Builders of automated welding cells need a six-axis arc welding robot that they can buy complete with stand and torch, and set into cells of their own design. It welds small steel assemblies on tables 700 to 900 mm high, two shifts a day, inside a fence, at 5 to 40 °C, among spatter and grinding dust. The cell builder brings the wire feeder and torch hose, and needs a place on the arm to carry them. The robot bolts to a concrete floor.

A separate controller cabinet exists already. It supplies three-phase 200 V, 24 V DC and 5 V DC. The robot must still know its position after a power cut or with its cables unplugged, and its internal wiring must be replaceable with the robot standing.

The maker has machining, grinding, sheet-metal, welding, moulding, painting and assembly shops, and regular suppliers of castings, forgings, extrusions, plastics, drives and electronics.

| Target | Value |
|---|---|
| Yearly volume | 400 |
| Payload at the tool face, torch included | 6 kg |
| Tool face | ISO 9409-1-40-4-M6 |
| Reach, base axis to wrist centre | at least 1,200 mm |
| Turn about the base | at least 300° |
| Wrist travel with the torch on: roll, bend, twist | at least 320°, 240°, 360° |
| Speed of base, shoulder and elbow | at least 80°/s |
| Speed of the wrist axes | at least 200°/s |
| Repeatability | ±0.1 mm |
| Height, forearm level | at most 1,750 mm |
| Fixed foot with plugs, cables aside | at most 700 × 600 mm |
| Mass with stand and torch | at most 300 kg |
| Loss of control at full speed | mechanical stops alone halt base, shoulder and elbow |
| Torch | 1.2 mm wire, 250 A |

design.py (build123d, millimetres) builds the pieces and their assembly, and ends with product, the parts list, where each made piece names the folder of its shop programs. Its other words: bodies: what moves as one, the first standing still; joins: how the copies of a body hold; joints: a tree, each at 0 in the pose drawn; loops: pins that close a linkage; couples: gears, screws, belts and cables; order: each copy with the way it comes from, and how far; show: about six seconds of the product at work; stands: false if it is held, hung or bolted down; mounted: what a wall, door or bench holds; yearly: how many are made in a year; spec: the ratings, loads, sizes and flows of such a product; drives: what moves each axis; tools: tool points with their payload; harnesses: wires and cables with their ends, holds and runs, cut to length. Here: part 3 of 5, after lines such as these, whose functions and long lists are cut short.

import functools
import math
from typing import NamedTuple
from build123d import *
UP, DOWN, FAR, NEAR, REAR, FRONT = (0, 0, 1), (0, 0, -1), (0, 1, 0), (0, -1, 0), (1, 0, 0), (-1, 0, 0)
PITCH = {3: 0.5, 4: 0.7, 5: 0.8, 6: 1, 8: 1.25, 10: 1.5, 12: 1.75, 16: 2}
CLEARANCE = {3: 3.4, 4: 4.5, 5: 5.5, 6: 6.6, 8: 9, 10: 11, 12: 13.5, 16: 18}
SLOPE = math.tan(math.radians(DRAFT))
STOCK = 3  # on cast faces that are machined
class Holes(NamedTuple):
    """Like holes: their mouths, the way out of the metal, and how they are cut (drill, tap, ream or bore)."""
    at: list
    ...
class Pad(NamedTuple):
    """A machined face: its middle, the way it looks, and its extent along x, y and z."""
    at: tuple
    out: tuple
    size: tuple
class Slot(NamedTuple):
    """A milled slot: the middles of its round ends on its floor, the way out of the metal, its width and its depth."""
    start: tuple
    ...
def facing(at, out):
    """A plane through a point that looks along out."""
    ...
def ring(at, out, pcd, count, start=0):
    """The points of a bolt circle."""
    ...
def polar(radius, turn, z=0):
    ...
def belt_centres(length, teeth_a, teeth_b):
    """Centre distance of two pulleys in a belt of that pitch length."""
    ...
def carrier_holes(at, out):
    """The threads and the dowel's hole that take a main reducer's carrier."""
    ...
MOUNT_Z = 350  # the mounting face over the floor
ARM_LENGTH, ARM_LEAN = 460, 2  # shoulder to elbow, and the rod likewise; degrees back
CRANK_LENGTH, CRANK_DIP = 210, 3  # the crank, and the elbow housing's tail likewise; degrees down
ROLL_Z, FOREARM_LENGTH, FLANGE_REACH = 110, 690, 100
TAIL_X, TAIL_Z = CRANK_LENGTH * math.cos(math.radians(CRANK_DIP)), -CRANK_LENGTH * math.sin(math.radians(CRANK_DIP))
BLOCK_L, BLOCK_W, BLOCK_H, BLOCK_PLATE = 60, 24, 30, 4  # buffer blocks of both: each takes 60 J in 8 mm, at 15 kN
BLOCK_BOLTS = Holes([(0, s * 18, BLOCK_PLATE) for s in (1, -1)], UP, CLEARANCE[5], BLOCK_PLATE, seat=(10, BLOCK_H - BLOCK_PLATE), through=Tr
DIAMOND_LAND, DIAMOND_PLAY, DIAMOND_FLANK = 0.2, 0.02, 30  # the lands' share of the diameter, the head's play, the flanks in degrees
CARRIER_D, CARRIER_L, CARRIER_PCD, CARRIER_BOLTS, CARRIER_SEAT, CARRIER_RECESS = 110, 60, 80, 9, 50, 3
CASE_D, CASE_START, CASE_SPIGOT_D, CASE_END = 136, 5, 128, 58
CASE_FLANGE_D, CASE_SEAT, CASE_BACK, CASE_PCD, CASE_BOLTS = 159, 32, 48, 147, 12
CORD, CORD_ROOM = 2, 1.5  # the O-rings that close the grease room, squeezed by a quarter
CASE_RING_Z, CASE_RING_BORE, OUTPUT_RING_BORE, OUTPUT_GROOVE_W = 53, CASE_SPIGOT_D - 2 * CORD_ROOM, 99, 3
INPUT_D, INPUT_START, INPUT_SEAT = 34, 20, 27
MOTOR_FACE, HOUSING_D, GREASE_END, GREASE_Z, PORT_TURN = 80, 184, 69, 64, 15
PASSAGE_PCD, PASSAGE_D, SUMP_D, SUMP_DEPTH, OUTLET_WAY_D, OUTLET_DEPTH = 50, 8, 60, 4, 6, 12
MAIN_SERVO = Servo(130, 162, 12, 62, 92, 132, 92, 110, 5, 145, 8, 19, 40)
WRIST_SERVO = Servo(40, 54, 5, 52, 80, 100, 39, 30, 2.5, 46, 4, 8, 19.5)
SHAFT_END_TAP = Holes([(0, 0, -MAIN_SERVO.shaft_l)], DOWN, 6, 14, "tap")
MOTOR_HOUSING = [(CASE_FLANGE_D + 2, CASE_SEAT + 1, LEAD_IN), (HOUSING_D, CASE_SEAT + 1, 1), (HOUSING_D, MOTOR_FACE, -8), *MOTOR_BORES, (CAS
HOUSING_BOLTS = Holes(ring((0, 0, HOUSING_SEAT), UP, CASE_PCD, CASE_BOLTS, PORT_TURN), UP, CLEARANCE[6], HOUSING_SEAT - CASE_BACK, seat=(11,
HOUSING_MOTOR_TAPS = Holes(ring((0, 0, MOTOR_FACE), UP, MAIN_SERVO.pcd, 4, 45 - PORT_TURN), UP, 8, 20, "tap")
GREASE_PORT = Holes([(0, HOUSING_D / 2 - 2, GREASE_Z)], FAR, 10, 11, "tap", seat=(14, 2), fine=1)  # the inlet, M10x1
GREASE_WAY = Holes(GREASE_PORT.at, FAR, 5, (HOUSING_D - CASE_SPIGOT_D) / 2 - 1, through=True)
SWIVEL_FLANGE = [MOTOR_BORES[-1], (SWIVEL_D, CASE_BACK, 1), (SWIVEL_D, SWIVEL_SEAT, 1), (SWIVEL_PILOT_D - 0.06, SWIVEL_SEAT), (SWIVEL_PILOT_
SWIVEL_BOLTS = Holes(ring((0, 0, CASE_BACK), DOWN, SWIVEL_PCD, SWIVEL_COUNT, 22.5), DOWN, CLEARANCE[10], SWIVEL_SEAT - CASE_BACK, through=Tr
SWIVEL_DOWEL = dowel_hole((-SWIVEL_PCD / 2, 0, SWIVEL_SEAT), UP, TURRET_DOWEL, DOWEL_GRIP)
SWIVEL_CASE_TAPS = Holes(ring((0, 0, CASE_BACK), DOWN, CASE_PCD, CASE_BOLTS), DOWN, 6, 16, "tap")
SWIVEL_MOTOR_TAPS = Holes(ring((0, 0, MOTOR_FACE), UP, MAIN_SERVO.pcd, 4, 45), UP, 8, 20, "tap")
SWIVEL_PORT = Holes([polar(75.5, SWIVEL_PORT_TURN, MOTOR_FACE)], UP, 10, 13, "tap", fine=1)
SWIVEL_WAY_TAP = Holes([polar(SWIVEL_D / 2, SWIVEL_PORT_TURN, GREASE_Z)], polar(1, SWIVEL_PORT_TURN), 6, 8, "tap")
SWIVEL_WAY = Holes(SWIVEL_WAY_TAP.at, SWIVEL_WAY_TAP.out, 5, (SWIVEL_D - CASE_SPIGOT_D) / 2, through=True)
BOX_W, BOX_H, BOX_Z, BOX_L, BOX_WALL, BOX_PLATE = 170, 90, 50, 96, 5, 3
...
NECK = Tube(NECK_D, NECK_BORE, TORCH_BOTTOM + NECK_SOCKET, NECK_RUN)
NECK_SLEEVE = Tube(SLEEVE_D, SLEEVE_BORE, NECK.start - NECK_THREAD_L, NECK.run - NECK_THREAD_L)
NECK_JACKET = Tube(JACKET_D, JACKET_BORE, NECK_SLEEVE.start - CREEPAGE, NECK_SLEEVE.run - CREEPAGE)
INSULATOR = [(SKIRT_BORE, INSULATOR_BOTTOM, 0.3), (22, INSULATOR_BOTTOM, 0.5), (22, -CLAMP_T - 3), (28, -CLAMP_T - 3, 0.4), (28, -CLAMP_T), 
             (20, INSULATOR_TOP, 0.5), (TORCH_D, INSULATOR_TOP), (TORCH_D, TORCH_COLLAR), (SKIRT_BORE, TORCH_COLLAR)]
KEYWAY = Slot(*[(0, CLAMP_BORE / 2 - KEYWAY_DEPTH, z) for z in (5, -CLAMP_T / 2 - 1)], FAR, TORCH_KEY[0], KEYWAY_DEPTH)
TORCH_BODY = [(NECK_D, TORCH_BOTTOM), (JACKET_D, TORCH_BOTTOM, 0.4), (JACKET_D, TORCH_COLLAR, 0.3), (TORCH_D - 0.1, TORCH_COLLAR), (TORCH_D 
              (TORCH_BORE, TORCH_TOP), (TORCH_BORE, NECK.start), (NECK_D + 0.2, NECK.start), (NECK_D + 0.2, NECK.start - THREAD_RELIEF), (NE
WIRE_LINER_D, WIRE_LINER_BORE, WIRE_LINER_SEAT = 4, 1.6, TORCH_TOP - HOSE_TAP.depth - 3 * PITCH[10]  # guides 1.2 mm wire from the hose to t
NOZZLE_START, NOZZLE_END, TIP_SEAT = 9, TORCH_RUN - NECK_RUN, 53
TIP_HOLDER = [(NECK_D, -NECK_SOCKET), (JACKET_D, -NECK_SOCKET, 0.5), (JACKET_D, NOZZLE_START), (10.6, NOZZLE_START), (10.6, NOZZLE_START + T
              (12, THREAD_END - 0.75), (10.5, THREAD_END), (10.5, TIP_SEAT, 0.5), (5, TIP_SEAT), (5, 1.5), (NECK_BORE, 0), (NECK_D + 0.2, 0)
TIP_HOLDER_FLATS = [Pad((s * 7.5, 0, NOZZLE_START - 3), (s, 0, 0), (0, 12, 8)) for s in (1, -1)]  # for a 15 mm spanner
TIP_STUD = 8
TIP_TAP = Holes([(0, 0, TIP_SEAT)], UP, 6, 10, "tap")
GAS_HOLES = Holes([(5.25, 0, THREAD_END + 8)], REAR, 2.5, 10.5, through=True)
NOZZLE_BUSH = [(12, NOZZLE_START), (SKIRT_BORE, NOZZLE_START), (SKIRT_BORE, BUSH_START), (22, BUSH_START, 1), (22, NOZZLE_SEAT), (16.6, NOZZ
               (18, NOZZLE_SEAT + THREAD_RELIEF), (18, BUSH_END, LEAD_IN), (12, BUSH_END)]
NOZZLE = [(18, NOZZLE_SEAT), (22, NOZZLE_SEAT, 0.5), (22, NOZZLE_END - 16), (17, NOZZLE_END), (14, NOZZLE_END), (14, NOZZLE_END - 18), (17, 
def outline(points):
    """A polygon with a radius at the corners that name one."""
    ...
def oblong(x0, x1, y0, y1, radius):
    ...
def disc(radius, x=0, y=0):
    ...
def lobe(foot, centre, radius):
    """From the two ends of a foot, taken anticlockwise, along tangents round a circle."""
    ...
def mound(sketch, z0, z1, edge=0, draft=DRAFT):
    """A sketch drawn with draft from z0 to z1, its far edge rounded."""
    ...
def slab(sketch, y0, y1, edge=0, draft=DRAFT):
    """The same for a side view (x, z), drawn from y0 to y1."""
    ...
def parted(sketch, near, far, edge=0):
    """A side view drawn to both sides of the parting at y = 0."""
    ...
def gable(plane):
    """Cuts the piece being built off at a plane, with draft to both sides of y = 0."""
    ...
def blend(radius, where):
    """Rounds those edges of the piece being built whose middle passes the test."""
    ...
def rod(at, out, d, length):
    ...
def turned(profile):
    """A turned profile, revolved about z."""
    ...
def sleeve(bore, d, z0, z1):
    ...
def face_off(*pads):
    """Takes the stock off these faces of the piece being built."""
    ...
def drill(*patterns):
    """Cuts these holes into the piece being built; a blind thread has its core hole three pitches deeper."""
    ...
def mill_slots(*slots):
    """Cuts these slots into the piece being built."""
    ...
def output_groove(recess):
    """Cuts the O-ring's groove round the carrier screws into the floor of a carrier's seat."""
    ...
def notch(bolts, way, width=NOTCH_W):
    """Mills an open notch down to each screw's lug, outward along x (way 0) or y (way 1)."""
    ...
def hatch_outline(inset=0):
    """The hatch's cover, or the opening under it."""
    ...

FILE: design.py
def crank_body():
    with BuildPart() as body:
        add(mound(lobe([(0, LEVER_ROOT_R), (0, -LEVER_ROOT_R)], (CRANK_LENGTH, 0), LEVER_END_R), -STOCK, LEVER_T, 4))
        add(mound(disc(NECK_R), -STOCK, CRANK_H + STOCK))
        blend(3, lambda p: abs(math.hypot(p.X, p.Y) - NECK_R) < 1 and 0 < p.Z < LEVER_T + 0.1 and p.X > 0)
        add(mound(disc(PIVOT_BOSS_R, CRANK_LENGTH), 0, PIVOT_BOSS_Y - LEVER_Y + STOCK))
    return body.part


def make_crank():
    with BuildPart() as crank:
        add(crank_body())
        face_off(*CRANK_PADS)
        drill(*CRANK_HOLES, CRANK_SEAT, *CRANK_OUTLET)
        output_groove(CRANK_HOLES[0])
    return crank.part


def link_rod_body():
    """The shank lies behind both eyes, so that it clears the shoulder's hub."""
    with BuildPart() as body:
        add(parted(outline([(0, 0), (ROD_DEPTH - 6, 0), (ROD_DEPTH, 14, 20), (ROD_DEPTH, ARM_LENGTH - 14, 20), (ROD_DEPTH - 6, ARM_LENGTH),
                            (-ROD_STEP, ARM_LENGTH), (-ROD_STEP, ROD_STEP_Z + ROD_STEP_L, 10), (0, ROD_STEP_Z, 10)]), ROD_SIDE, ROD_SIDE, 4))
        add([parted(disc(EYE_R, 0, z), EYE_SIDE + STOCK, EYE_SIDE + STOCK) for z in (0, ARM_LENGTH)])
        blend(3, lambda p: abs(math.hypot(p.X, min(p.Z, ARM_LENGTH - p.Z)) - EYE_R) < 0.6 and abs(p.Y) < ROD_SIDE + 0.1 and p.X > -0.1 and 8 < p.Z < ARM_LENGTH - 8)
    return body.part


def make_link_rod():
    with BuildPart() as link:
        add(link_rod_body())
        face_off(*ROD_PADS, ROD_PAD_FACE)
        drill(*ROD_HOLES, *ROD_NIPPLE_TAPS, *ROD_WAYS)
    return link.part


def casing_loft(rows, wall=0):
    """The elbow housing's faceted body, or the room inside a wall."""
    with BuildPart() as solid:
        for x, half, bottom, top, low_w, low_h, high in rows:
            half, bottom, top, low_w, low_h, high = half - wall, bottom + wall, top - wall, low_w - wall / 2, low_h - wall / 2, high - wall / 2
            side = [(half - low_w, bottom + (half - low_w) * SLOPE, 6), (half, bottom + low_h + 2, 6), (half, top - high, 8), (half - high, top - (half - high) * SLOPE, 8)]
            with BuildSketch(Plane.YZ.offset(x)):
                add(outline([(0, bottom), *side, (0, top), *[(-y, z, r) for y, z, r in side[::-1]]]))
        loft(ruled=True)
    return solid.part


def tail_ear():
    """The rod's ear, with a radius into the floor on all four sides."""
    (near, far), wide = EAR_SIDES, EAR_BLEND + 1
    floor = [(x, bottom + near * SLOPE + 0.1) for x, _, bottom, *_ in CASING_ROWS[3:-1]]
    with BuildSketch() as side:
        foot = [(EAR_FOOT[0], floor[-1][1]), (EAR_FOOT[1], floor[0][1])]
        add([lobe(foot, (TAIL_X, TAIL_Z), LEVER_END_R), outline([floor[0], *foot[::-1], floor[-1], (floor[-1][0], 30), (floor[0][0], 30)])])
        fillet([side.vertices().sort_by_distance((*corner, 0))[0] for corner in foot], EAR_END_BLEND)
    with BuildPart() as ear:
        for x, z in floor:
            rise = (far - near + wide) * SLOPE
            with BuildSketch(Plane.YZ.offset(x)):
                add(outline([(near - wide, z + 3), (near - wide, z), (near, z, EAR_BLEND), (near, -50), (far, -50), (far, z + rise, EAR_BLEND), (far + wide, z + rise), (far + wide, z + 3)]))
        loft(ruled=True)
        add(slab(side.sketch, near - wide - 1, far + wide + 1), mode=Mode.INTERSECT)
    return ear.part


def elbow_lug():
    """The elbow pin's lug, with a radius into the floor behind it."""
    rear, front = LUG_FOOT
    with BuildSketch() as side:
        add([lobe(LUG_FOOT, (0, 0), LUG_R), outline([front, rear, LUG_RUN_OUT, (LUG_RUN_OUT[0], front[1])])])
        fillet(side.vertices().sort_by_distance((*rear, 0))[0], LUG_BLEND)
    return parted(side.sketch, LUG_SIDE - 1, LUG_SIDE - 1, 4)


@functools.cache
def elbow_housing_body():
    with BuildPart() as body:
        add(casing_loft(CASING_ROWS))
        for end in (HOOD_PLANE.offset(STOCK + 0.9), facing((CASING_FRONT - STOCK - 0.9, 0, 0), FRONT), facing((CASING_ROWS[-1][0] - 0.1, 0, 0), REAR)):
            gable(end)
        add(elbow_lug())
        add(parted(disc(LUG_HUB_R + 1), LUG_SIDE + STOCK, LUG_SIDE + STOCK))
        add(tail_ear())
        add(slab(disc(PIVOT_BOSS_R, TAIL_X, TAIL_Z), PIVOT_SEAT_Y, PIVOT_BOSS_Y + STOCK))
    return body.part

@functools.cache
def elbow_housing_cores():
    """The room, with its opening under the hood, the front bore and the harness's slot through the lug."""
    first, second, *middle, last = CASING_ROWS
    share = (CASING_FRONT + CASING_FRONT_WALL + 2 - first[0]) / (second[0] - first[0])
    start, end, half = HOOD_OPENING
    with BuildPart() as room:
        add(casing_loft([tuple(a + (b - a) * share for a, b in zip(first, second)), second, *middle[:-1], (last[0] - CASING_WALL, last[1] + 4, *last[2:])], CASING_WALL))
        split(bisect_by=HOOD_PLANE.offset(-CASING_RIM), keep=Keep.BOTTOM)
        add(slab(outline(EAR_FLOOR), 3, 90, draft=0), mode=Mode.SUBTRACT)
        add(slab(outline(EAR_FLOOR) & oblong(*POST_FEED, 0, SHELF_Z, 3), 3, CASING_CLIP_TAPS[1].at[0][1], draft=0), mode=Mode.SUBTRACT)
        with BuildPart(mode=Mode.PRIVATE) as rib:
            with BuildSketch(Plane.YZ):
                add(outline([(-90, 10), (90, 10), (90, EAR_RIB_Z[1]), (20, EAR_RIB_Z[1], 20), (-15, EAR_RIB_Z[0], 20), (-90, EAR_RIB_Z[0])]))
            extrude(amount=EAR_RIB_T / 2, both=True)
            fillet([edge for side in rib.faces().filter_by(Axis.X) for edge in side.edges()], 3)
        add([Pos(x, 0, 0) * rib.part for x in EAR_RIBS], mode=Mode.SUBTRACT)
        with BuildSketch(HOOD_PLANE.offset(-CASING_RIM - 4)):
            add(oblong(start, end, -half, half, 30))
        extrude(amount=CASING_RIM + 14)
        add(rod((CASING_FRONT - 10, 0, ROLL_Z), REAR, HOLLOW_BODY_D - 2 * STOCK, 40))
        with BuildSketch(Plane.XZ):
            add(outline([(-70, -55, 5), (112, -55, 5), (112, 70, 5), (8, 70, 5), (8, 14), (-70, 14, 5)]))
            Circle(LUG_HUB_R, mode=Mode.SUBTRACT)
        extrude(amount=LUG_SLOT, both=True)
        (x, y, z), (length, width, _) = CASING_SHELF.at, CASING_SHELF.size
        add(mound(oblong(x - length / 2, x + length / 2, y - width / 2 - 1, 90, 3), z - SHELF_T, z - 1), mode=Mode.SUBTRACT)
        add(mound(oblong(x - length / 2 + 3, x + length / 2 - 3, y - width / 2 + 3, y + width / 2 - 3, 8), z - 2, z + STOCK), mode=Mode.SUBTRACT)
        add(mound(oblong(x - length / 2 + 1, x + length / 2 - 1, y - width / 2 - 1, y - width / 2 + SHELF_WEB, 3), 10, z - 2), mode=Mode.SUBTRACT)
        add([mound(disc(POST_R, *tap.at[0][:2]), 10, tap.at[0][2] + STOCK) for tap in CASING_CLIP_TAPS], mode=Mode.SUBTRACT)
    return [room.part]


def make_elbow_housing():
    with BuildPart() as housing:
        add(elbow_housing_body())
        add(elbow_housing_cores(), mode=Mode.SUBTRACT)
        split(bisect_by=HOOD_PLANE, keep=Keep.BOTTOM)
        face_off(*CASING_PADS, CASING_SHELF)
        mill_slots(*[Slot((at[0], 0, ROLL_Z), at, REAR, BACK_FACE_D, 4) for at in CASING_BACK_FACES])
        drill(*CASING_HOLES)
    return housing.part


def hood_form(wall):
    """The hood's outside, or its room, in the frame of the elbow housing's slanted face."""
    with BuildPart() as form:
        with BuildSketch(Plane.YZ.offset(HOOD_REAR - wall)):
            Polygon(*[(s * (HOOD_SIDE + 1 - wall - 1.5 * SLOPE * z), z) for s, z in ((-1, 0), (1, 0), (1, HOOD_TOP - wall), (-1, HOOD_TOP - wall))], align=None)
        extrude(amount=-HOOD_REAR - 20)
        fillet(form.edges().filter_by(Axis.Y).group_by(Axis.Z)[-1].sort_by(Axis.X)[-1], HOOD_R - wall)
        fillet([e for e in form.edges() if abs(e.center().Y) > 1 and e.center().Z > 1 and e.center().X > 0], HOOD_EDGE_R - wall)
    return HOOD_PLANE.location.inverse() * form.part


@functools.cache
def hood_body():
    """From the slanted face of the elbow housing, x down its slope."""
    with BuildPart() as body:
        add(hood_form(0))
        split(bisect_by=Plane.XY.offset(-STOCK))
        split(bisect_by=Plane(origin=(HOOD_NOSE, 0, 0), z_dir=(1, 0, -0.1)))
    return body.part


@functools.cache
def hood_room():
    with BuildPart() as room:
        add(hood_form(COVER_WALL + 0.5))
        split(bisect_by=Plane.XY.offset(-STOCK))
        split(bisect_by=Plane(origin=(HOOD_OPENING[0], 0, 0), z_dir=(1, 0, -0.1)))
        add([mound(disc(10, u, v), 70, -STOCK - 1) for u, v in HOOD_SCREWS[2:]], mode=Mode.SUBTRACT)
    return room.part


def make_hood():
    with BuildPart() as hood:
        add(hood_body())
        add(hood_room(), mode=Mode.SUBTRACT)
        split(bisect_by=Plane.XY)
        notch(HOOD_NOTCHES, 0, HOOD_NOTCHES.d)
        drill(HOOD_BOLTS, HOOD_SEATS)
    return hood.part


@functools.cache
def forearm_body():
    end = FOREARM_END + STOCK
    with BuildPart() as body:
        add(parted(lobe([(end + 0.8, -FOREARM_R), (end + 0.8, FOREARM_R)], (0, 0), FOREARM_R), FOREARM_SIDE + STOCK, FOREARM_SIDE + STOCK))
        add(Rot(0, 90, 0) * turned([(0, -100), (160, -100), (160, NECK_X - 6), (2 * NECK_END_R - 2, end + 1), (0, end + 1)]), mode=Mode.INTERSECT)  # the corners run out into the round neck
    return body.part


@functools.cache
def forearm_cores():
    """The room with a window to each side, the fork's gap and the way between them."""
    start, end, half = FOREARM_WINDOW
    inner, (x, y, z) = FOREARM_R - FOREARM_WALL, FOREARM_CLIP_TAP.at[0]
    with BuildPart() as room:
        add(parted(oblong(WRIST_CROTCH + ACCESS_T, NECK_X, -inner, inner, 8), WRIST_GAP, WRIST_GAP, 6))
        add(rod((NECK_X - 20, 0, 0), REAR, 78, FOREARM_END - FOREARM_FLANGE - 2 - NECK_X + 20))
        add(parted(oblong(start - 1, end + 1, -half - 1, half + 1, 6), FOREARM_SIDE + 25, FOREARM_SIDE + 25))
        with BuildSketch():
            add(oblong(-FOREARM_R - 15, WRIST_CROTCH, -WRIST_GAP, WRIST_GAP, 8))
        extrude(amount=FOREARM_R + 5, both=True)
        add(rod((WRIST_CROTCH - 5, 0, 0), REAR, ACCESS_D, 20))
        add(rod((0, -FOREARM_SIDE - 6, 0), FAR, UNIT_D - 2 * STOCK, 2 * FOREARM_SIDE + 12))
        with BuildSketch():  # a bar from wall to wall carries the harness's clip
            add(oblong(x - 11, x + 11, y + 1, CLIP_BAR_BACK, 2))
        extrude(amount=FOREARM_R, both=True, mode=Mode.SUBTRACT)
        add(rod((x, y - STOCK, z), FAR, 16, STOCK + FOREARM_CLIP_TAP.depth - 0.5), mode=Mode.SUBTRACT)
    return [room.part]


def make_forearm():
    with BuildPart() as forearm:
        add(forearm_body())
        add(forearm_cores(), mode=Mode.SUBTRACT)
        face_off(*FOREARM_PADS)
        add(rod((FOREARM_END - FOREARM_FLANGE, 0, 0), FRONT, FOREARM_BACK_FACE_D, 4), mode=Mode.SUBTRACT)
        drill(*FOREARM_HOLES)
        mill_slots(NECK_ZERO)
    return forearm.part


def cover_form(wall):
    """The forearm cover's outside, or its room: upright sides, a bevel all round and a long slope at the rear."""
    with BuildPart() as form:
        for z, inset, back in ((-STOCK, 0, 0), (COVER_LUG + 2, 0.3, 1), (COVER_DEPTH - COVER_BEVEL - wall / 2, 0.6, 12), (COVER_DEPTH - wall, COVER_BEVEL - wall / 2, 24 - wall / 2)):
            half, end = COVER_R - wall - inset, COVER_END - 1.5 * wall - back
            with BuildSketch(Plane.XY.offset(z)):
                add(lobe([(end, -half, 4), (end, half, 4)], (0, 0), half))
        loft(ruled=True)
    return form.part


@functools.cache
def forearm_cover_room():
    with BuildPart() as room:
        add(cover_form(COVER_WALL))
        add([mound(disc(8.5, x, y), COVER_DEPTH, -STOCK - 1) for x, y in COVER_SCREWS], mode=Mode.SUBTRACT)
    return room.part


def make_forearm_cover():
    with BuildPart() as cover:
        add(cover_form(0))
        add(forearm_cover_room(), mode=Mode.SUBTRACT)
        split(bisect_by=Plane.XY)
        notch(FOREARM_COVER_BOLTS, 1)
        drill(FOREARM_COVER_BOLTS)
    return cover.part


def wrist_body_blank():
    with BuildPart() as body:
        add(parted(disc(WRIST_R), WRIST_SIDE + STOCK, WRIST_SIDE + STOCK))
        add(turned([(0, -NOSE_L - STOCK - 1), (2 * NOSE_R - 10, -NOSE_L - STOCK - 1), (2 * NOSE_R, 12 - NOSE_L, -12), (2 * NOSE_R, 0), (0, 0)]))
        gable(facing((0, 0, -NOSE_L - STOCK - 0.5), DOWN))
    return body.part


def wrist_body_cores():
    """The nose and the trunnion's bore, in one; the room for the bend reducer."""
    with BuildPart() as core:
        add([rod((0, STOCK - WRIST_WEB_Y, 0), FAR, TRUNNION_SPIGOT_D - 2 * STOCK, 80), rod((0, 0, 0), DOWN, 20, NOSE_L), rod((0, 0, -TRUNNION_END - STOCK), DOWN, UNIT_D - 2 * STOCK, 60)])
    return [core.part, slab(disc(UNIT_D / 2 - 2), -WRIST_SIDE - STOCK, -BEND_OUT_Y - 2 - STOCK, 3)]


def make_wrist_body():
    with BuildPart() as wrist:
        add(wrist_body_blank())
        add(wrist_body_cores(), mode=Mode.SUBTRACT)
        face_off(*WRIST_PADS)
        drill(*WRIST_HOLES)
        mill_slots(NOSE_ZERO_SLOT)
    return wrist.part


# ---- Turned pieces

def turned_and_drilled(profile, *patterns, flats=(), slots=()):
    with BuildPart() as piece:
        add(turned(profile))
        face_off(*flats)
        drill(*patterns)
        mill_slots(*slots)
    return piece.part


def make_motor_housing():
    return turned_and_drilled(MOTOR_HOUSING, HOUSING_BOLTS, HOUSING_MOTOR_TAPS, GREASE_PORT, GREASE_WAY)


def make_swivel_flange():
    return turned_and_drilled(SWIVEL_FLANGE, SWIVEL_BOLTS, SWIVEL_DOWEL, SWIVEL_CASE_TAPS, SWIVEL_MOTOR_TAPS, SWIVEL_PORT, SWIVEL_WAY, SWIVEL_WAY_TAP)


def make_stop_pin():
    return turned(STOP_PIN)


def make_crank_journal():
    return turned_and_drilled(CRANK_JOURNAL, PULLER_TAP)


def make_elbow_pin():
    with BuildPart() as pin:
        add(turned(ELBOW_PIN))
        with BuildSketch(Plane.XY.offset(-ELBOW_PIN_HEAD)):
            Circle(ELBOW_PIN_FLATS)
            RegularPolygon(ELBOW_PIN_FLATS / 2, 6, major_radius=False, mode=Mode.SUBTRACT)
        extrude(amount=ELBOW_PIN_HEXAGON, mode=Mode.SUBTRACT)
    return pin.part


def make_elbow_spacer():
    return turned(ELBOW_SPACER)


def make_elbow_cap():
    return turned_and_drilled(ELBOW_CAP, ELBOW_CAP_BOLTS, ELBOW_CAP_VENT)


def make_rod_pin():
    with BuildPart() as pin:
        add(turned(ROD_PIN))
        face_off(*ROD_PIN_FLATS)
    return pin.part


def make_cone_spacer():
    return turned(CONE_SPACER)


def make_rod_spacer():
    return turned(ROD_SPACER)


def make_rod_cap():
    return turned_and_drilled(ROD_CAP, ROD_CAP_BOLTS, ROD_CAP_VENT)


def make_roll_housing():
    return turned_and_drilled(ROLL_HOUSING, ROLL_HOUSING_TAPS, FEEDER_TAPS, flats=[FEEDER_PAD], slots=[ROLL_ZERO])


def make_roll_shaft():
    return turned_and_drilled(ROLL_SHAFT, ROLL_SHAFT_BOLTS, ROLL_SHAFT_TAPS, ROLL_SHAFT_WAYS, *ROLL_SHAFT_DOWELS)


def make_liner():
    return turned(LINER)


def make_gear_shaft():
    with BuildPart() as shaft:
        add(turned(GEAR_SHAFT))
        face_off(*[Pad((GEAR_SHAFT_D / 2 - SHAFT_FLAT, 0, (a + b) / 2), REAR, (0, GEAR_SHAFT_D, b - a)) for a, b in GEAR_SHAFT_FLATS])
    return shaft.part


def make_trunnion():
    return turned_and_drilled(TRUNNION, TRUNNION_BOLTS)


def make_tool_flange():
    return turned_and_drilled(TOOL_FLANGE, FLANGE_TAPS, FLANGE_PIN_HOLE, FLANGE_BOLTS, FLANGE_DOWEL, slots=[FLANGE_ZERO])


# ---- Plate and sheet

def plate(sketch, thickness, holes=(), taps=()):
    """A flat blank with round holes (x, y, diameter) and drilled ones."""
    with BuildPart() as piece:
        with BuildSketch():
            add(sketch)
            for x, y, d in holes:
                add(disc(d / 2, x, y), mode=Mode.SUBTRACT)
        extrude(amount=thickness)
        drill(*taps)
    return piece.part


def make_pedestal_top():
    return plate(outline(TOP_OUTLINE), PEDESTAL_TOP, [(0, 0, HAND_HOLE_D), *[(x, y, ANCHOR_WAY_D) for x, y in ANCHORS]], [TOP_TAPS, TOP_DOWELS])


def make_pedestal_wall():
    return plate(outline([(0, 0), (PEDESTAL_W - PEDESTAL_WALL, 0), (PEDESTAL_W - PEDESTAL_WALL, PEDESTAL_H), (0, PEDESTAL_H)]), PEDESTAL_WALL)


def make_window_wall():
    width, sill, head = WALL_WINDOW
    with BuildPart() as wall:
        add(make_pedestal_wall())
        extrude(oblong((PEDESTAL_W - width) / 2, (PEDESTAL_W + width) / 2, sill, head, 50), PEDESTAL_WALL, mode=Mode.SUBTRACT)
    return wall.part


def make_pedestal_floor():
    half = PEDESTAL_W / 2 - PEDESTAL_WALL
    return plate(oblong(-half, half, -half, half, 12), PEDESTAL_FLOOR, [(0, 0, HAND_HOLE_D), *[(x, y, CLEARANCE[16]) for x, y in ANCHORS]])


def make_hatch_cover():
    return plate(hatch_outline(), HATCH_T, [(x, y, CLEARANCE[4]) for x, y in HATCH_SCREWS])


def guide_sector(span):
    """A stretch of the loop's track, to both sides of x."""
    with BuildSketch() as sector:
        with BuildLine():
            ends = [CenterArc((0, 0), radius, -span / 2, span) for radius in (GUIDE_IN_R, GUIDE_R)]
            for k in (0, 1):
                Line(ends[0] @ k, ends[1] @ k)
        make_face()
        fillet(sector.vertices().sort_by_distance((0, 0, 0))[:2], 8)
    return sector.sketch


def make_guide_floor():
    with BuildSketch() as blank:
        add(guide_sector(GUIDE_SPAN))
        add([Rot(0, 0, turn) * oblong(GUIDE_SCREW_R - GUIDE_TAB_W / 2, GUIDE_R - 5, -GUIDE_TAB_W / 2, GUIDE_TAB_W / 2, 6) for turn in GUIDE_TABS])
    return plate(blank.sketch, GUIDE_T, [(*polar(GUIDE_SCREW_R, turn)[:2], CLEARANCE[5]) for turn in GUIDE_TABS])


def make_guide_shelf():
    return plate(guide_sector(GUIDE_SHELF_SPAN), GUIDE_T)


def make_guide_wall():
    """A closed hoop; beyond the floor's ends it arches over the stop's pot and the way to the connector box."""
    with BuildPart() as wall:
        for span, foot in ((360, GUIDE_ARCH_Z - GUIDE_Z), (GUIDE_SPAN, 0)):
            with BuildSketch(Plane.XZ.rotated((0, 0, -span / 2))):
                with Locations((GUIDE_R, foot)):
                    Rectangle(GUIDE_T, GUIDE_TOP - GUIDE_Z - foot, align=Align.MIN)
            revolve(axis=Axis.Z, revolution_arc=span)
    return wall.part


def make_rating_plate():
    width, length, thickness = RATING_PLATE
    return plate(oblong(-width / 2, width / 2, -length / 2, length / 2, 2), thickness)


def make_connector_plate():
    w, h = BOX_W / 2 - 1, BOX_H / 2 - 1
    return plate(oblong(-w, w, -h, h, 5), BOX_PLATE, [*[(*p, CLEARANCE[6]) for p in BOX_SCREWS], *[(*shell.at, shell.d - 2.5) for shell in SHELLS]], SOCKET_TAPS)


def make_motor_plate():
    with BuildSketch() as blank:
        RectangleRounded(PLATE_W, PLATE_H, PLATE_CORNER)
        with Locations(*PLATE_SCREWS):
            SlotCenterToCenter(PLATE_SLIDE, CLEARANCE[5], mode=Mode.SUBTRACT)
    return plate(blank.sketch, PLATE_T, [(0, 0, WRIST_SERVO.spigot_d + 0.4)], [PLATE_TAPS])


def make_retainer():
    return plate(disc(27.5), RETAINER_T, [(0, 0, 24), *[(x, y, CLEARANCE[3]) for x, y, _ in TRUNNION_BOLTS.at]])

def make_motor_bracket():
    """In the elbow housing's x and z, about the motor's middle."""
    with BuildPart() as bracket:
        with BuildSketch(Plane.XZ):
            add(outline([(BRACKET_FRONT, SHELF_Z), (BRACKET_END, SHELF_Z), (BRACKET_END, SHELF_Z + BRACKET_T), (ROLL_MOTOR_X, SHELF_Z + BRACKET_T), (ROLL_MOTOR_X, BRACKET_TOP), (BRACKET_FRONT, BRACKET_TOP)]))
        extrude(amount=BRACKET_W / 2, both=True)
        drill(BRACKET_BORE, BRACKET_TAPS)
        mill_slots(*BRACKET_SLOTS, BRACKET_REBATE)
    return bracket.part


def make_rod_pad():
    return plate(oblong(-ROD_PAD_L / 2, ROD_PAD_L / 2, -ROD_PAD_W / 2, ROD_PAD_W / 2, 3), ROD_PAD_T, taps=[ROD_PAD_TAPS])


def make_battery_board():
    return plate(oblong(-BOARD_W / 2, BOARD_W / 2, -BOARD_H / 2, BOARD_H / 2, 2), BOARD_T, [*[(*p, 3.2) for p in BOARD_SCREWS], *[(CELL_X + u, y + v, 2.64) for y in CELL_Y for u, v in CELL_PEGS]])


# ---- Torch

def make_torch_holder():
    with BuildPart() as holder:
        extrude(outline(HOLDER_OUTLINE), -CLAMP_T)
        with Locations((CLAMP_REAR, 0, -HOLDER_T)):
            Box(200, 2 * HOLDER_W, CLAMP_T, align=(Align.MIN, Align.CENTER, Align.MAX), mode=Mode.SUBTRACT)
        add(rod((0, 0, 0), UP, *HOLDER_PILOT))
        drill(*HOLDER_HOLES)
        with Locations((TORCH_X, 0, 0)):
            Box(TORCH_X - CLAMP_FRONT, CLAMP_SLIT, CLAMP_T, align=(Align.MAX, Align.CENTER, Align.MAX), mode=Mode.SUBTRACT)
    return holder.part


def make_insulator():
    return turned_and_drilled(INSULATOR, slots=[KEYWAY])


def make_torch_body():
    return turned_and_drilled(TORCH_BODY, HOSE_TAP)


NECK_WAY = Vector(DOWN).rotate(Axis.Y, -NECK_ANGLE)
NECK_END = Vector(0, 0, NECK_BEND_Z) + NECK_WAY * NECK_RUN


def bent(tube):
    with BuildPart() as neck:
        with BuildLine() as path:
            FilletPolyline((0, 0, tube.start), (0, 0, NECK_BEND_Z), Vector(0, 0, NECK_BEND_Z) + NECK_WAY * tube.run, radius=NECK_BEND_R)
        with BuildSketch(Plane.XY.offset(tube.start)):
            Circle(tube.d / 2)
            Circle(tube.bore / 2, mode=Mode.SUBTRACT)
        sweep(path=path.line)
    return neck.part


def make_torch_neck():
    return bent(NECK)


def make_neck_sleeve():
    return bent(NECK_SLEEVE)


def make_neck_jacket():
    return bent(NECK_JACKET)


def make_wire_liner():
    """A close-wound coil, drawn as a tube. Its nipple has a funnel for the wire and two flats for the gas."""
    top = TORCH_TOP - HOSE_TAP.depth
    with BuildPart() as liner:
        add(turned([(WIRE_LINER_BORE, WIRE_LINER_SEAT), (8.3, WIRE_LINER_SEAT), (8.3, top), (WIRE_LINER_D, top), (WIRE_LINER_BORE, top - 3)]))
        face_off(*[Pad((0, s * 2.3, top), (0, s, 0), (10, 0, 10)) for s in (1, -1)])
        add(bent(Tube(WIRE_LINER_D, WIRE_LINER_BORE, WIRE_LINER_SEAT, NECK_RUN + TIP_SEAT - TIP_STUD)))
    return liner.part


def make_tip_holder():
    return turned_and_drilled(TIP_HOLDER, TIP_TAP, GAS_HOLES, flats=TIP_HOLDER_FLATS)


def make_nozzle_bush():
    return turned(NOZZLE_BUSH)


def make_nozzle():
    return turned(NOZZLE)


# ---- Bought drives

def servo_section(servo):
    """The motor's body, fluted at the corners for its screws."""
    with BuildSketch() as section:
        Rectangle(servo.square, servo.square)
        Circle(servo.corner_d / 2, mode=Mode.INTERSECT)
        with PolarLocations(servo.pcd / 2 + 2 * servo.screw, 4, 45):
            RectangleRounded(4.6 * servo.screw, 4.6 * servo.screw, 0.9 * servo.screw, rotation=45, mode=Mode.SUBTRACT)
    return section.sketch


def servo_socket(servo, encoder):
    """The mouth of the power or the encoder socket; both open along x."""
    z, side = (servo.brake + servo.cap / 4 - 2.5, servo.cap / 2) if encoder else (servo.stator - 16, servo.square / 2)
    return (side + 4, 0, z) if servo is MAIN_SERVO else (4, servo.square / 2 + 4.5, z)


def add_socket(servo, encoder):
    x, y, z = servo_socket(servo, encoder)
    if servo is MAIN_SERVO:  # M17 and M12 round sockets
        add(rod((x, y, z), FRONT, 16 if encoder else 22, 6))
        add(facing((x, y, z), FRONT).location * sleeve(*((8, 12) if encoder else (12, 17)), 0, 10), mode=Mode.SUBTRACT)
    else:  # a JST PHD 2x4 header for the encoder, a Micro-Fit 2x3 for the power
        with Locations((x - 6, y - 0.5, z)):
            Box(12, 10, 12.5)
        with Locations((x, y, z)):
            Box(*((9.2, 5.2, 10) if encoder else (12.4, 7.1, 10.1)), mode=Mode.SUBTRACT)


def make_servo_stator(servo):
    with BuildPart() as stator:
        with BuildSketch():
            Rectangle(servo.square, servo.square)
            Circle(servo.corner_d / 2, mode=Mode.INTERSECT)
            with PolarLocations(servo.pcd / 2, 4, 45):
                Circle(CLEARANCE[servo.screw] / 2, mode=Mode.SUBTRACT)
        extrude(amount=servo.flange)
        extrude(servo_section(servo), servo.stator)
        add(turned([(0, -servo.spigot_l), (servo.spigot_d - 0.03, -servo.spigot_l, 0.5), (servo.spigot_d - 0.03, 0), (0, 0)]))
        add_socket(servo, False)
        add([rod((0, 0, -servo.spigot_l), UP, servo.shaft_d + 0.1, servo.length), rod((0, 0, servo.flange), UP, servo.square / 2 + 1, servo.stator)], mode=Mode.SUBTRACT)
    return stator.part


def make_servo_rotor(servo):
    with BuildPart() as rotor:
        add(turned([(0, -servo.shaft_l), (servo.shaft_d, -servo.shaft_l, 0.5), (servo.shaft_d, servo.flange + 0.3), (servo.square / 2, servo.flange + 0.3), (servo.square / 2, servo.stator - 0.3),
                    (servo.shaft_d, servo.stator - 0.3), (servo.shaft_d, servo.brake + 8), (0, servo.brake + 8)]))
        if servo is MAIN_SERVO:  # with its key, DIN 6885 6 x 6
            with Locations((servo.shaft_d / 2 - 0.5, 0, 13 - servo.shaft_l)):
                Box(6, 6, 22)
            drill(SHAFT_END_TAP)
        else:
            face_off(Pad((servo.shaft_d / 2 - SHAFT_FLAT, 0, 7.5 - servo.shaft_l), REAR, (0, servo.shaft_d, 15)))
    return rotor.part


def make_servo_brake(servo):
    with BuildPart() as brake:
        extrude(Pos(0, 0, servo.stator) * servo_section(servo), servo.brake - servo.stator)
        add(turned([(servo.shaft_d + 0.1, servo.stator), (servo.corner_d + 1, servo.stator), (servo.corner_d + 1, servo.brake, servo.square / 6), (servo.shaft_d + 0.1, servo.brake)]), mode=Mode.INTERSECT)
    return brake.part


def make_servo_encoder(servo):
    with BuildPart() as encoder:
        with BuildSketch(Plane.XY.offset(servo.brake)) as cap:
            RegularPolygon(servo.cap / 2, 8, major_radius=False, rotation=22.5)
            fillet(cap.vertices(), servo.cap / 6)
        extrude(amount=servo.length - servo.brake)
        fillet(encoder.edges().group_by(Axis.Z)[-1], servo.cap / 20)
        add_socket(servo, True)
        add(rod((0, 0, servo.brake), UP, servo.shaft_d + 1, 9), mode=Mode.SUBTRACT)
    return encoder.part


def make_reducer_case():
    groove = [(CASE_SPIGOT_D - 0.03, CASE_RING_Z - 1.4), (CASE_RING_BORE, CASE_RING_Z - 1.4), (CASE_RING_BORE, CASE_RING_Z + 1.4), (CASE_SPIGOT_D - 0.03, CASE_RING_Z + 1.4)]
    return turned_and_drilled([(CARRIER_D + 0.1, CASE_START), (CASE_D - 0.03, CASE_START, 1), (CASE_D - 0.03, CASE_SEAT), (CASE_FLANGE_D, CASE_SEAT, 0.5), (CASE_FLANGE_D, CASE_BACK, 0.5),
                               (CASE_SPIGOT_D - 0.03, CASE_BACK), *groove, (CASE_SPIGOT_D - 0.03, CASE_END, 1), (CARRIER_D + 0.1, CASE_END)],
                              Holes(ring((0, 0, CASE_BACK), UP, CASE_PCD, CASE_BOLTS), UP, CLEARANCE[6], CASE_BACK - CASE_SEAT, through=True))


CARRIER_HOLES = Holes(carrier_holes((0, 0, CARRIER_SEAT), UP)[0].at, UP, CLEARANCE[10], CARRIER_SEAT, seat=(18, CARRIER_L - CARRIER_SEAT), through=True)
CARRIER_DOWEL_HOLE = carrier_holes((0, 0, 0), DOWN)[1]
CARRIER_PASSAGES = Holes(ring((0, 0, 0), DOWN, PASSAGE_PCD, 3, 18), DOWN, PASSAGE_D, CARRIER_L, through=True)


def make_reducer_carrier():
    return turned_and_drilled([(0, 0), (CARRIER_D - 0.03, 0, 1), (CARRIER_D - 0.03, CARRIER_L, 1), (INPUT_D + 0.6, CARRIER_L), (INPUT_D + 0.6, INPUT_START - 0.3), (0, INPUT_START - 0.3)],
                              CARRIER_HOLES, CARRIER_DOWEL_HOLE, CARRIER_PASSAGES)


def make_reducer_input():
    floor, end = MOTOR_FACE - MAIN_SERVO.shaft_l, CARRIER_L + 6
    with BuildPart() as pinion:
        add(turned([(CLEARANCE[6], INPUT_SEAT), (11, INPUT_SEAT), (11, INPUT_START), (INPUT_D, INPUT_START), (INPUT_D, end, 1), (MAIN_SERVO.shaft_d + 0.02, end, 0.5),
                    (MAIN_SERVO.shaft_d + 0.02, floor), (CLEARANCE[6], floor)]))
        with Locations((MAIN_SERVO.shaft_d / 2 - 0.2, 0, (floor + end) / 2)):
            Box(6, 6.02, end - floor, mode=Mode.SUBTRACT)
    return pinion.part


HOLLOW_HOLES = Holes(ring((0, 0, HOLLOW_FLANGE_T), UP, HOLLOW_PCD, HOLLOW_BOLTS), UP, 3.5, HOLLOW_FLANGE_T, through=True)
HOLLOW_OUT_TAPS = Holes(ROLL_SHAFT_BOLTS.at, UP, 4, 7, "tap")
HOLLOW_IN_TAPS = Holes(ring((0, 0, HOLLOW_IN_Z), DOWN, HOLLOW_IN_PCD, 6), DOWN, 3, 4.5, "tap", through=True)


def make_roll_unit_case():
    return turned_and_drilled([(HOLLOW_SHAFT_D + 0.2, -HOLLOW_DEPTH), (HOLLOW_BODY_D - 0.03, -HOLLOW_DEPTH, 0.8), (HOLLOW_BODY_D - 0.03, 0), (HOLLOW_FLANGE_D, 0), (HOLLOW_FLANGE_D, HOLLOW_FLANGE_T, 0.5),
                               (HOLLOW_BODY_D, HOLLOW_FLANGE_T), (HOLLOW_BODY_D, HOLLOW_OUT_Z - 1, 0.8), (HOLLOW_OUT_D + 0.2, HOLLOW_OUT_Z - 1), (HOLLOW_OUT_D + 0.2, 2), (HOLLOW_SHAFT_D + 0.2, 2)], HOLLOW_HOLES)


def make_roll_unit_output():
    step = HOLLOW_OUT_Z - HOLLOW_PILOT_L
    return turned_and_drilled([(HOLLOW_SHAFT_D + 0.9, 2.3), (HOLLOW_OUT_D, 2.3, 0.5), (HOLLOW_OUT_D, step), (HOLLOW_PILOT_D - 0.01, step), (HOLLOW_PILOT_D - 0.01, HOLLOW_OUT_Z, 0.5), (HOLLOW_SHAFT_D + 0.9, HOLLOW_OUT_Z)],
                              HOLLOW_OUT_TAPS, ROLL_SHAFT_DOWELS[0]._replace(out=UP))


def make_roll_unit_input():
    return turned_and_drilled([(HOLLOW_BORE, HOLLOW_IN_Z), (HOLLOW_IN_D, HOLLOW_IN_Z, 0.4), (HOLLOW_IN_D, -HOLLOW_DEPTH - 0.4), (HOLLOW_SHAFT_D, -HOLLOW_DEPTH - 0.4),
                               (HOLLOW_SHAFT_D, HOLLOW_OUT_Z + 1, 0.5), (HOLLOW_BORE, HOLLOW_OUT_Z + 1, 0.5)], HOLLOW_IN_TAPS)


BEND_L = FOREARM_SIDE - BEND_OUT_Y + BEND_FLANGE_T
BEND_HOLES = Holes(ring((0, 0, BEND_L), UP, BEND_PCD, UNIT_BOLTS, 22.5), UP, CLEARANCE[3], BEND_FLANGE_T, through=True)
TWIST_HOLES = Holes(ring((0, 0, 9), DOWN, TWIST_PCD, UNIT_BOLTS, 22.5), DOWN, CLEARANCE[3], TWIST_L - 9, seat=(6, 7), through=True)
BEND_OUT_TAPS, TWIST_OUT_TAPS = (Holes(ring((0, 0, 0), DOWN, pcd, UNIT_OUT_BOLTS), DOWN, 4, 7, "tap", through=True) for pcd in (BEND_OUT_PCD, TWIST_OUT_PCD))
UNIT_OUT_L, UNIT_WEB = 18, 8


def unit_bore(length):
    return [(UNIT_INPUT_D + 0.1, length), (UNIT_INPUT_D + 0.1, UNIT_OUT_L + 0.3), (UNIT_OUT_D + 0.1, UNIT_OUT_L + 0.3), (UNIT_OUT_D + 0.1, 3), (UNIT_D - 0.03, 3, 0.4)]


def make_bend_unit_case():
    return turned_and_drilled([*unit_bore(BEND_L), (UNIT_D - 0.03, BEND_L - BEND_FLANGE_T), (BEND_FLANGE_D, BEND_L - BEND_FLANGE_T), (BEND_FLANGE_D, BEND_L, 0.4)], BEND_HOLES)


def make_twist_unit_case():
    return turned_and_drilled([*unit_bore(TWIST_L - 1), (UNIT_D - 0.03, TWIST_L, 0.6), (24, TWIST_L), (24, TWIST_L - 1)], TWIST_HOLES)


def make_unit_output(taps):
    return turned_and_drilled([(0, 0), (UNIT_OUT_D - 0.03, 0, 0.6), (UNIT_OUT_D - 0.03, UNIT_OUT_L), (UNIT_INPUT_D + 0.8, UNIT_OUT_L), (UNIT_INPUT_D + 0.8, UNIT_WEB), (0, UNIT_WEB)], taps, UNIT_DOWEL)


def make_bend_unit_input():
    end = GEAR_SHAFT_END - BEND_OUT_Y
    with BuildPart() as shaft:
        add(turned([(0, UNIT_WEB + 0.3), (UNIT_INPUT_D, UNIT_WEB + 0.3), (UNIT_INPUT_D, BEND_L), (GEAR_SHAFT_D, BEND_L), (GEAR_SHAFT_D, end, 0.5), (0, end)]))
        face_off(Pad((GEAR_SHAFT_D / 2 - SHAFT_FLAT, 0, end - 7), REAR, (0, GEAR_SHAFT_D, 14)))
    return shaft.part


def d_bore(bore):
    """A bore with a flat, which carries the torque."""
    with BuildSketch() as sketch:
        Circle(bore / 2)
        with Locations((bore / 2 - SHAFT_FLAT + 0.01, 0)):
            Rectangle(bore, bore, align=(Align.MIN, Align.CENTER), mode=Mode.SUBTRACT)
    return sketch.sketch


def hub_tap(bore, z):
    """The set screw's thread in a hub 4 mm thick."""
    return Holes([(bore / 2 + 4, 0, z)], REAR, 3, 4 + SHAFT_FLAT, "tap", through=True)


GENERATOR_BACK = TWIST_OUT_Z - GEAR_SHOULDER
GENERATOR_TAP = hub_tap(GEAR_SHAFT_D, GENERATOR_BACK - 4.5)


def make_twist_unit_input():
    """The wave generator. It is pushed against the gear shaft's shoulder, and its set screw holds it there, clear of the output's web."""
    with BuildPart() as hub:
        with BuildSketch(Plane.XY.offset(UNIT_WEB + 1)):
            Circle(UNIT_INPUT_D / 2)
            add(d_bore(GEAR_SHAFT_D), mode=Mode.SUBTRACT)
        extrude(amount=GENERATOR_BACK - UNIT_WEB - 1)
        drill(Holes([(0, 0, GENERATOR_BACK)], UP, GEAR_SHAFT_D, 1.5), GENERATOR_TAP)
    return hub.part


def pitch_radius(teeth):
    return teeth * BELT_PITCH / (2 * math.pi)


def toothed_rim(teeth, z, driven):
    """A pulley's teeth and its one flange. Those of a motor's and a driven pulley lie on opposite sides, so that the belt slides on without being prised."""
    tip = pitch_radius(teeth) - BELT_LAND
    with BuildPart() as rim:
        with BuildSketch(Plane.XY.offset(z)):
            Circle(tip)
            with PolarLocations(tip - 0.3, teeth):
                Circle(0.95, mode=Mode.SUBTRACT)
        extrude(amount=PULLEY_W)
        add(rod((0, 0, z + PULLEY_W - 1 if driven else z), UP, 2 * tip + 4, 1))
    return rim.part


def make_pulley(teeth, bore, driven=False):
    with BuildPart() as pulley:
        add([toothed_rim(teeth, PULLEY_HUB, driven), rod((0, 0, 0), UP, bore + 8, PULLEY_HUB)])
        extrude(d_bore(bore), PULLEY_HUB + PULLEY_W, mode=Mode.SUBTRACT)
        drill(hub_tap(bore, PULLEY_HUB / 2))
    return pulley.part


HOLLOW_PULLEY_Z = HOLLOW_IN_Z + 3 - PULLEY_W
HOLLOW_PULLEY_HOLES = Holes(ring((0, 0, HOLLOW_PULLEY_Z), DOWN, HOLLOW_IN_PCD, 6), DOWN, CLEARANCE[3], PULLEY_W, through=True)


def make_hollow_pulley():
    with BuildPart() as pulley:
        add(toothed_rim(ROLL_BELT[1], HOLLOW_PULLEY_Z, True))
        add([rod((0, 0, HOLLOW_IN_Z), UP, HOLLOW_IN_D + 0.03, PULLEY_W), rod((0, 0, HOLLOW_PULLEY_Z), UP, HOLLOW_BORE, PULLEY_W)], mode=Mode.SUBTRACT)
        drill(HOLLOW_PULLEY_HOLES)
    return pulley.part


def make_belt(belt):
    """Round the driven pulley at the origin and the motor's on x; its teeth are left off"""
    centres, radii = belt_centres(*belt), [pitch_radius(teeth) for teeth in belt[1:]]
    side = Vector(1, 0).rotate(Axis.Z, math.degrees(math.acos((radii[0] - radii[1]) / centres)))
    with BuildPart() as band:
        with BuildSketch():
            for extra, mode in ((BELT_BACK, Mode.ADD), (-BELT_LAND, Mode.SUBTRACT)):
                a, b = side * (radii[0] + extra), Vector(centres, 0) + side * (radii[1] + extra)
                with BuildLine():
                    ThreePointArc(a, (-radii[0] - extra, 0), (a.X, -a.Y))
                    Line((a.X, -a.Y), (b.X, -b.Y))
                    ThreePointArc((b.X, -b.Y), (centres + radii[1] + extra, 0), b)
                    Line(b, a)
                make_face(mode=mode)
        extrude(amount=BELT_W / 2, both=True)
    return band.part


MITRE_TAP = hub_tap(GEAR_SHAFT_D, MITRE_BACK - 4)


def make_mitre_gear():
    """The apex of its pitch cone is the origin."""
    cone = MITRE_TEETH * MITRE_MODULE / math.sqrt(2)
    flank = [(-1.5, 0.93), (-1.0, 0.91), (0, 0.72), (0.5, 0.54), (1, 0.31)]  # height over the pitch cone and half thickness, in modules
    along, across = Vector(1, 0, 1).normalized(), Vector(1, 0, -1).normalized()
    heel, toe = ((along * cone - across * 1.25 * MITRE_MODULE) * share for share in (1, 1 - MITRE_FACE / cone))
    with BuildPart() as tooth:
        for distance in (cone - MITRE_FACE + 0.05, cone - 0.05):
            size = MITRE_MODULE * distance / cone
            with BuildSketch(Plane(origin=along * distance, x_dir=across, z_dir=along)):
                Polygon(*[(h * size, -t * size) for h, t in flank], *[(h * size, t * size) for h, t in flank[::-1]], align=None)
        loft(ruled=True)
    with BuildPart() as gear:
        add(turned([(0, toe.Z + 0.8), (2 * toe.X - 1.6, toe.Z + 0.8), (2 * toe.X, toe.Z), (2 * heel.X, heel.Z), (2 * heel.X - 3, heel.Z + 1.5), (MITRE_HUB_D, heel.Z + 1.5), (MITRE_HUB_D, MITRE_BACK, 0.4),
                    (GEAR_SHAFT_D, MITRE_BACK, 0.4), (GEAR_SHAFT_D, MITRE_BACK - 1), (0, MITRE_BACK - 1)]))
        extrude(d_bore(GEAR_SHAFT_D), MITRE_BACK, mode=Mode.SUBTRACT)
        with PolarLocations(0, MITRE_TEETH):
            add(tooth.part)
        drill(MITRE_TAP)
    return gear.part


# ---- Bearings, seals and small bought parts

def make_ball_ring(size, outer):
    bore, d, width = size
    split_d = bore + 0.32 * (d - bore)
    return turned([(split_d + 0.1, 0), (d, 0, 0.4), (d, width, 0.4), (split_d + 0.1, width)] if outer else [(bore, 0, 0.4), (split_d, 0), (split_d, width), (bore, width, 0.4)])


def make_taper_ring(size, outer):
    """The cup's back lies on z = 0; the cone is drawn with its rollers as one ring."""
    bore, d, width, cup, cone = size
    small, large = d - 0.4 * (d - bore), d - 0.17 * (d - bore)
    if outer:
        return turned([(small, 0), (d, 0, 0.8), (d, cup), (large, cup)])
    first = width - cone + 1
    return turned([(bore, width - cone), (bore + 7, width - cone), (bore + 7, first), (small + (large - small) * first / cup - 0.08, first), (large - 0.08, cup), (bore + 11, cup + 0.5), (bore + 11, width), (bore, width, 0.8)])


def make_lip_seal(shaft, d, width):
    """Its closed face lies on z = 0."""
    return turned([(shaft + 2, 0), (d, 0, 0.4), (d, width, 0.5), (d - 2.6, width), (d - 2.6, 1.4), (shaft + 3.6, 1.4), (shaft + 3, width - 1), (shaft + 1, width - 1), (shaft, width - 2)])


def make_o_ring(bore, cord=CORD):
    """Drawn round, as sold."""
    with BuildPart() as seal:
        Torus((bore + cord) / 2, cord / 2)
    return seal.part


HEAD_D = {3: 5.5, 4: 7, 5: 8.5, 6: 10, 8: 13, 10: 16}
KEY = {3: 2.5, 4: 3, 5: 4, 6: 5, 8: 6, 10: 8}
HEXAGON = {6: (10, 4), 10: (16, 6.4), 12: (18, 7.5), 16: (24, 10)}
WASHER = {4: (4.3, 9, 0.8), 5: (5.3, 10, 1), 6: (6.4, 12, 1.6), 10: (10.5, 20, 2), 12: (13, 24, 2.5), 16: (17, 30, 3)}
LOCK_WASHER = (6.4, 11, 0.7)


def with_socket(profile, key, top, depth):
    with BuildPart() as screw:
        add(turned(profile))
        with BuildSketch(Plane.XY.offset(top)):
            RegularPolygon(key / 2, 6, major_radius=False)
        extrude(amount=-depth, mode=Mode.SUBTRACT)
    return screw.part


@functools.cache
def make_cap_screw(d, length):
    return with_socket([(0, -length), (d, -length, 0.4), (d, 0), (HEAD_D[d], 0), (HEAD_D[d], d, d / 10), (0, d)], KEY[d], d, 0.55 * d)


def make_set_screw(d, length):
    return with_socket([(0, -length), (d, -length, 0.7 * PITCH[d]), (d, 0), (0, 0)], d / 2, 0, 0.4 * length)


def make_grease_plug():
    return with_socket([(0, -8), (10, -8, 0.6), (10, 0), (13.5, 0), (13.5, 3, 0.4), (0, 3)], 5, 3, 5)


def make_outlet_plug():
    """Its taper thread is drawn parallel"""
    return with_socket([(0, -8), (10, -8, 0.6), (10, 0), (0, 0)], 5, 0, 4)


@functools.cache
def make_hexagon_bolt(d, length):
    flats, height = HEXAGON[d]
    with BuildPart() as bolt:
        with BuildSketch():
            RegularPolygon(flats / 2, 6, major_radius=False)
        extrude(amount=height)
        add(turned([(0, 0), (1.2 * flats, 0), (1.2 * flats, height, 0.11 * flats), (0, height)]), mode=Mode.INTERSECT)
        add(turned([(0, -length), (d, -length, 0.6), (d, 0), (0, 0)]))
    return bolt.part


@functools.cache
def make_washer(d):
    return sleeve(*WASHER[d][:2], 0, WASHER[d][2])


def make_pivot_washer():
    return sleeve(*PIVOT_WASHER[:2], 0, PIVOT_WASHER[2])


def make_lock_washer():
    """DIN 6797 A M6, its teeth pressed flat."""
    bore, d, thickness = LOCK_WASHER
    with BuildPart() as washer:
        add(sleeve(bore, d, 0, thickness))
        with PolarLocations(d / 2, 8):
            Box(2.4, 2, 2 * thickness, mode=Mode.SUBTRACT)
    return washer.part


def make_nut(d, height):
    with BuildPart() as nut:
        with BuildSketch():
            RegularPolygon(HEXAGON[d][0] / 2, 6, major_radius=False)
            Circle(d / 2, mode=Mode.SUBTRACT)
        extrude(amount=height)
    return nut.part


def make_locknut():
    """M16 x 1.5, with its nylon insert."""
    with BuildPart() as nut:
        add([make_nut(16, 14.8), turned([(16, 14.8), (22.6, 14.8), (22.6, 19.6, 1.7), (16, 19.6)])])
    return nut.part


def make_elbow_nut():
    """KM4, M20 x 1."""
    with BuildPart() as nut:
        add(turned([(20, 0), (32, 0, 0.5), (32, 4.3), (26, 6), (20, 6)]))
        with PolarLocations(16, 4):
            Box(4, 4, 12, mode=Mode.SUBTRACT)
    return nut.part


def make_shim():
    return sleeve(37, 46.9, 0, SHIM_T)


def make_seal_shim():
    return sleeve(20, MITRE_SEAL[1] - 0.1, 0, SEAL_SHIM_T)


def make_dowel(d, length):
    return turned([(0, 0), (d, 0, 0.5), (d, length, 0.5), (0, length)])


def make_diamond_pin(d, length):
    """A round shank, and a head that is relieved to two lands, which look along y."""
    head, land, shank, slope = d - DIAMOND_PLAY, d * DIAMOND_LAND, length / 2, math.tan(math.radians(DIAMOND_FLANK))
    waist = (land + slope * math.sqrt(head ** 2 - land ** 2)) / 2
    with BuildPart() as pin:
        add(turned([(0, 0), (d, 0, 0.5), (d, shank), (head, shank), (head, length, 0.5), (0, length)]))
        with BuildSketch(Plane.XY.offset(shank)):
            Circle(d)
            Polygon((waist, 0), (0, waist / slope), (-waist, 0), (0, -waist / slope), align=None, mode=Mode.SUBTRACT)
        extrude(amount=length - shank, mode=Mode.SUBTRACT)
    return pin.part


def make_eye_bolt():
    """DIN 580 M10."""
    with BuildPart() as eye:
        add(turned([(0, -17), (10, -17, 0.8), (10, 0), (25, 0), (25, 4), (14, 9), (0, 9)]))
        with Locations(Location((0, 0, 23), (90, 0, 0))):
            Torus(17.5, 5)
    return eye.part


def make_grease_nipple():
    """DIN 71412 A M6."""
    with BuildPart() as nipple:
        add(turned([(1.5, -5.5), (6, -5.5, 0.5), (6, 3), (4.4, 5), (4.4, 6.5), (6.5, 8), (4.5, 10.5), (1.5, 10.5)]))
        with BuildSketch():
            RegularPolygon(3.5, 6, major_radius=False)
            Circle(2, mode=Mode.SUBTRACT)
        extrude(amount=3)
    return nipple.part


def make_clip(bundle):
    """A rubber-lined P-clip: its screw at the origin, the bundle along y on the side of +x."""
    reach, radius = CLIP_REACH[bundle], bundle / 2 + CLIP_WALL
    with BuildPart() as clip:
        with BuildSketch(Plane.XZ):
            add([outline([(-6, 0), (reach, 0), (reach, CLIP_LEGS), (-6, CLIP_LEGS)]), disc(radius, reach, radius)])
            add(disc(bundle / 2, reach, radius), mode=Mode.SUBTRACT)
        extrude(amount=CLIP_W / 2, both=True)
        Hole(5.3 / 2)
    return clip.part


def make_grommet(holes, bore):
    """A ribbed rubber bush, pushed into a hole below z = 0."""
    d, depth = holes.d, holes.depth
    return turned([(bore, -depth, 1), (d, -depth, 0.8), (d, 0), (d + 6, 0), (d + 6, 2.5, 1), (bore, 2.5, 1)])


def make_access_plug():
    """A blanking grommet: its flange lies on the wall, and its bead snaps out behind it."""
    groove = ACCESS_T + 0.8
    return turned([(0, -2), (ACCESS_D + 6, -2, 1), (ACCESS_D + 6, 0), (ACCESS_D, 0), (ACCESS_D, groove), (ACCESS_D + 4, groove), (ACCESS_D - 2, groove + 5), (ACCESS_D - 8, groove + 5), (ACCESS_D - 8, 0), (0, 0)])


def make_stop_buffer():
    return sleeve(STOP_PIN_D - 0.5, BUFFER_D, 0, BUFFER_L)


def make_buffer_block():
    """Polyurethane, bonded to a steel plate on which its screws bear."""
    return plate(oblong(-BLOCK_W / 2, BLOCK_W / 2, -BLOCK_L / 2, BLOCK_L / 2, 3), BLOCK_H, taps=[BLOCK_BOLTS])


def make_board_spacer():
    return sleeve(3.2, 6, 0, BOARD_LIFT)


SWITCH_FOOT, SWITCH_H = 4, WELL_Z - POST_H - SWITCH_GAP


def make_limit_switch():
    """An inductive switch whose round face looks up at the turret's dog."""
    with BuildPart() as switch:
        with BuildSketch():
            RectangleRounded(50, 18, 3)
            with GridLocations(SWITCH_HOLES, 0, 2, 1):
                SlotCenterToCenter(SWITCH_SLIDE, CLEARANCE[4], mode=Mode.SUBTRACT)
        extrude(amount=SWITCH_FOOT)
        extrude(oblong(-9, 9, -9, 9, 2), SWITCH_H - 1)
        add(rod((0, 0, 0), UP, SWITCH_FACE_D, SWITCH_H))
    return switch.part


SOCKET_BACK, PLUG_START = 14, SOCKET_T + 5

def make_socket(shell):
    half, d = shell.flange / 2, shell.d
    with BuildPart() as socket:
        add(plate(oblong(-half, half, -half, half, 5), SOCKET_T, [(sx * shell.square / 2, sy * shell.square / 2, CLEARANCE[shell.screw]) for sx in (1, -1) for sy in (1, -1)]))
        add(turned([(0, -SOCKET_BACK), (d - 3.5, -SOCKET_BACK, 1), (d - 3.5, 0), (d, 0), (d, SOCKET_L, 0.8), (d - 8, SOCKET_L), (d - 8, 6), (0, 6)]))
    return socket.part


def make_plug(shell):
    """Coupling nut, back shell and cable clamp."""
    d = shell.d
    with BuildPart() as plug:
        add(turned([(0, PLUG_START), (d - 8.4, PLUG_START), (d - 8.4, SOCKET_L), (d, SOCKET_L), (d, PLUG_START), (d + 7, PLUG_START, 1), (d + 7, 30, 2), (d - 1, 30), (d - 1, 58, 2), (d - 8, 58), (d - 8, 62),
                    (d - 4, 62, 1), (d - 4, PLUG_L - 6, 2), (d - 15, PLUG_L - 6), (d - 17, PLUG_L), (0, PLUG_L)]))
        with Locations((0, 0, 18)):
            with PolarLocations(d / 2 + 5, 16):
                Cylinder(2.5, 30, mode=Mode.SUBTRACT)
    return plug.part


def make_contact_tip():
    return turned([(1.3, 3 - TIP_STUD), (3, -TIP_STUD), (6, -TIP_STUD, 0.5), (6, 0), (8, 0), (8, 26), (4, 34), (1.3, 34)])


# ---- Where the links and drives stand

def place(at, out, turn=0):
    return facing(at, out).location * Rot(0, 0, turn)


def seats(frame, holes, lift=0):
    """The places of the screws in a pattern of holes, lifted by what they clamp."""
    return [frame * place(at, holes.out) * Pos(0, 0, lift) for at in holes.at]


WALLS = [Rot(0, 0, turn) * place((-PEDESTAL_W / 2, PEDESTAL_WALL - PEDESTAL_W / 2, 0), NEAR) for turn in (-90, 0, 90, 180)]
BASE = Pos(0, 0, MOUNT_Z)
BOX = BASE * place((BOX_X, 0, BOX_Z), REAR)
EARTH = seats(BASE, BASE_EARTH_TAP)[0]
EARTH_SEATS = [*seats(BOX, EARTH_TAP), EARTH]
EARTH_WASHERS = [seat * Pos(0, 0, LOCK_WASHER[2] + ring) for seat, ring in zip(EARTH_SEATS, (0, EARTH_RING_T))]  # a ring terminal lies between the toothed washer and the plain one
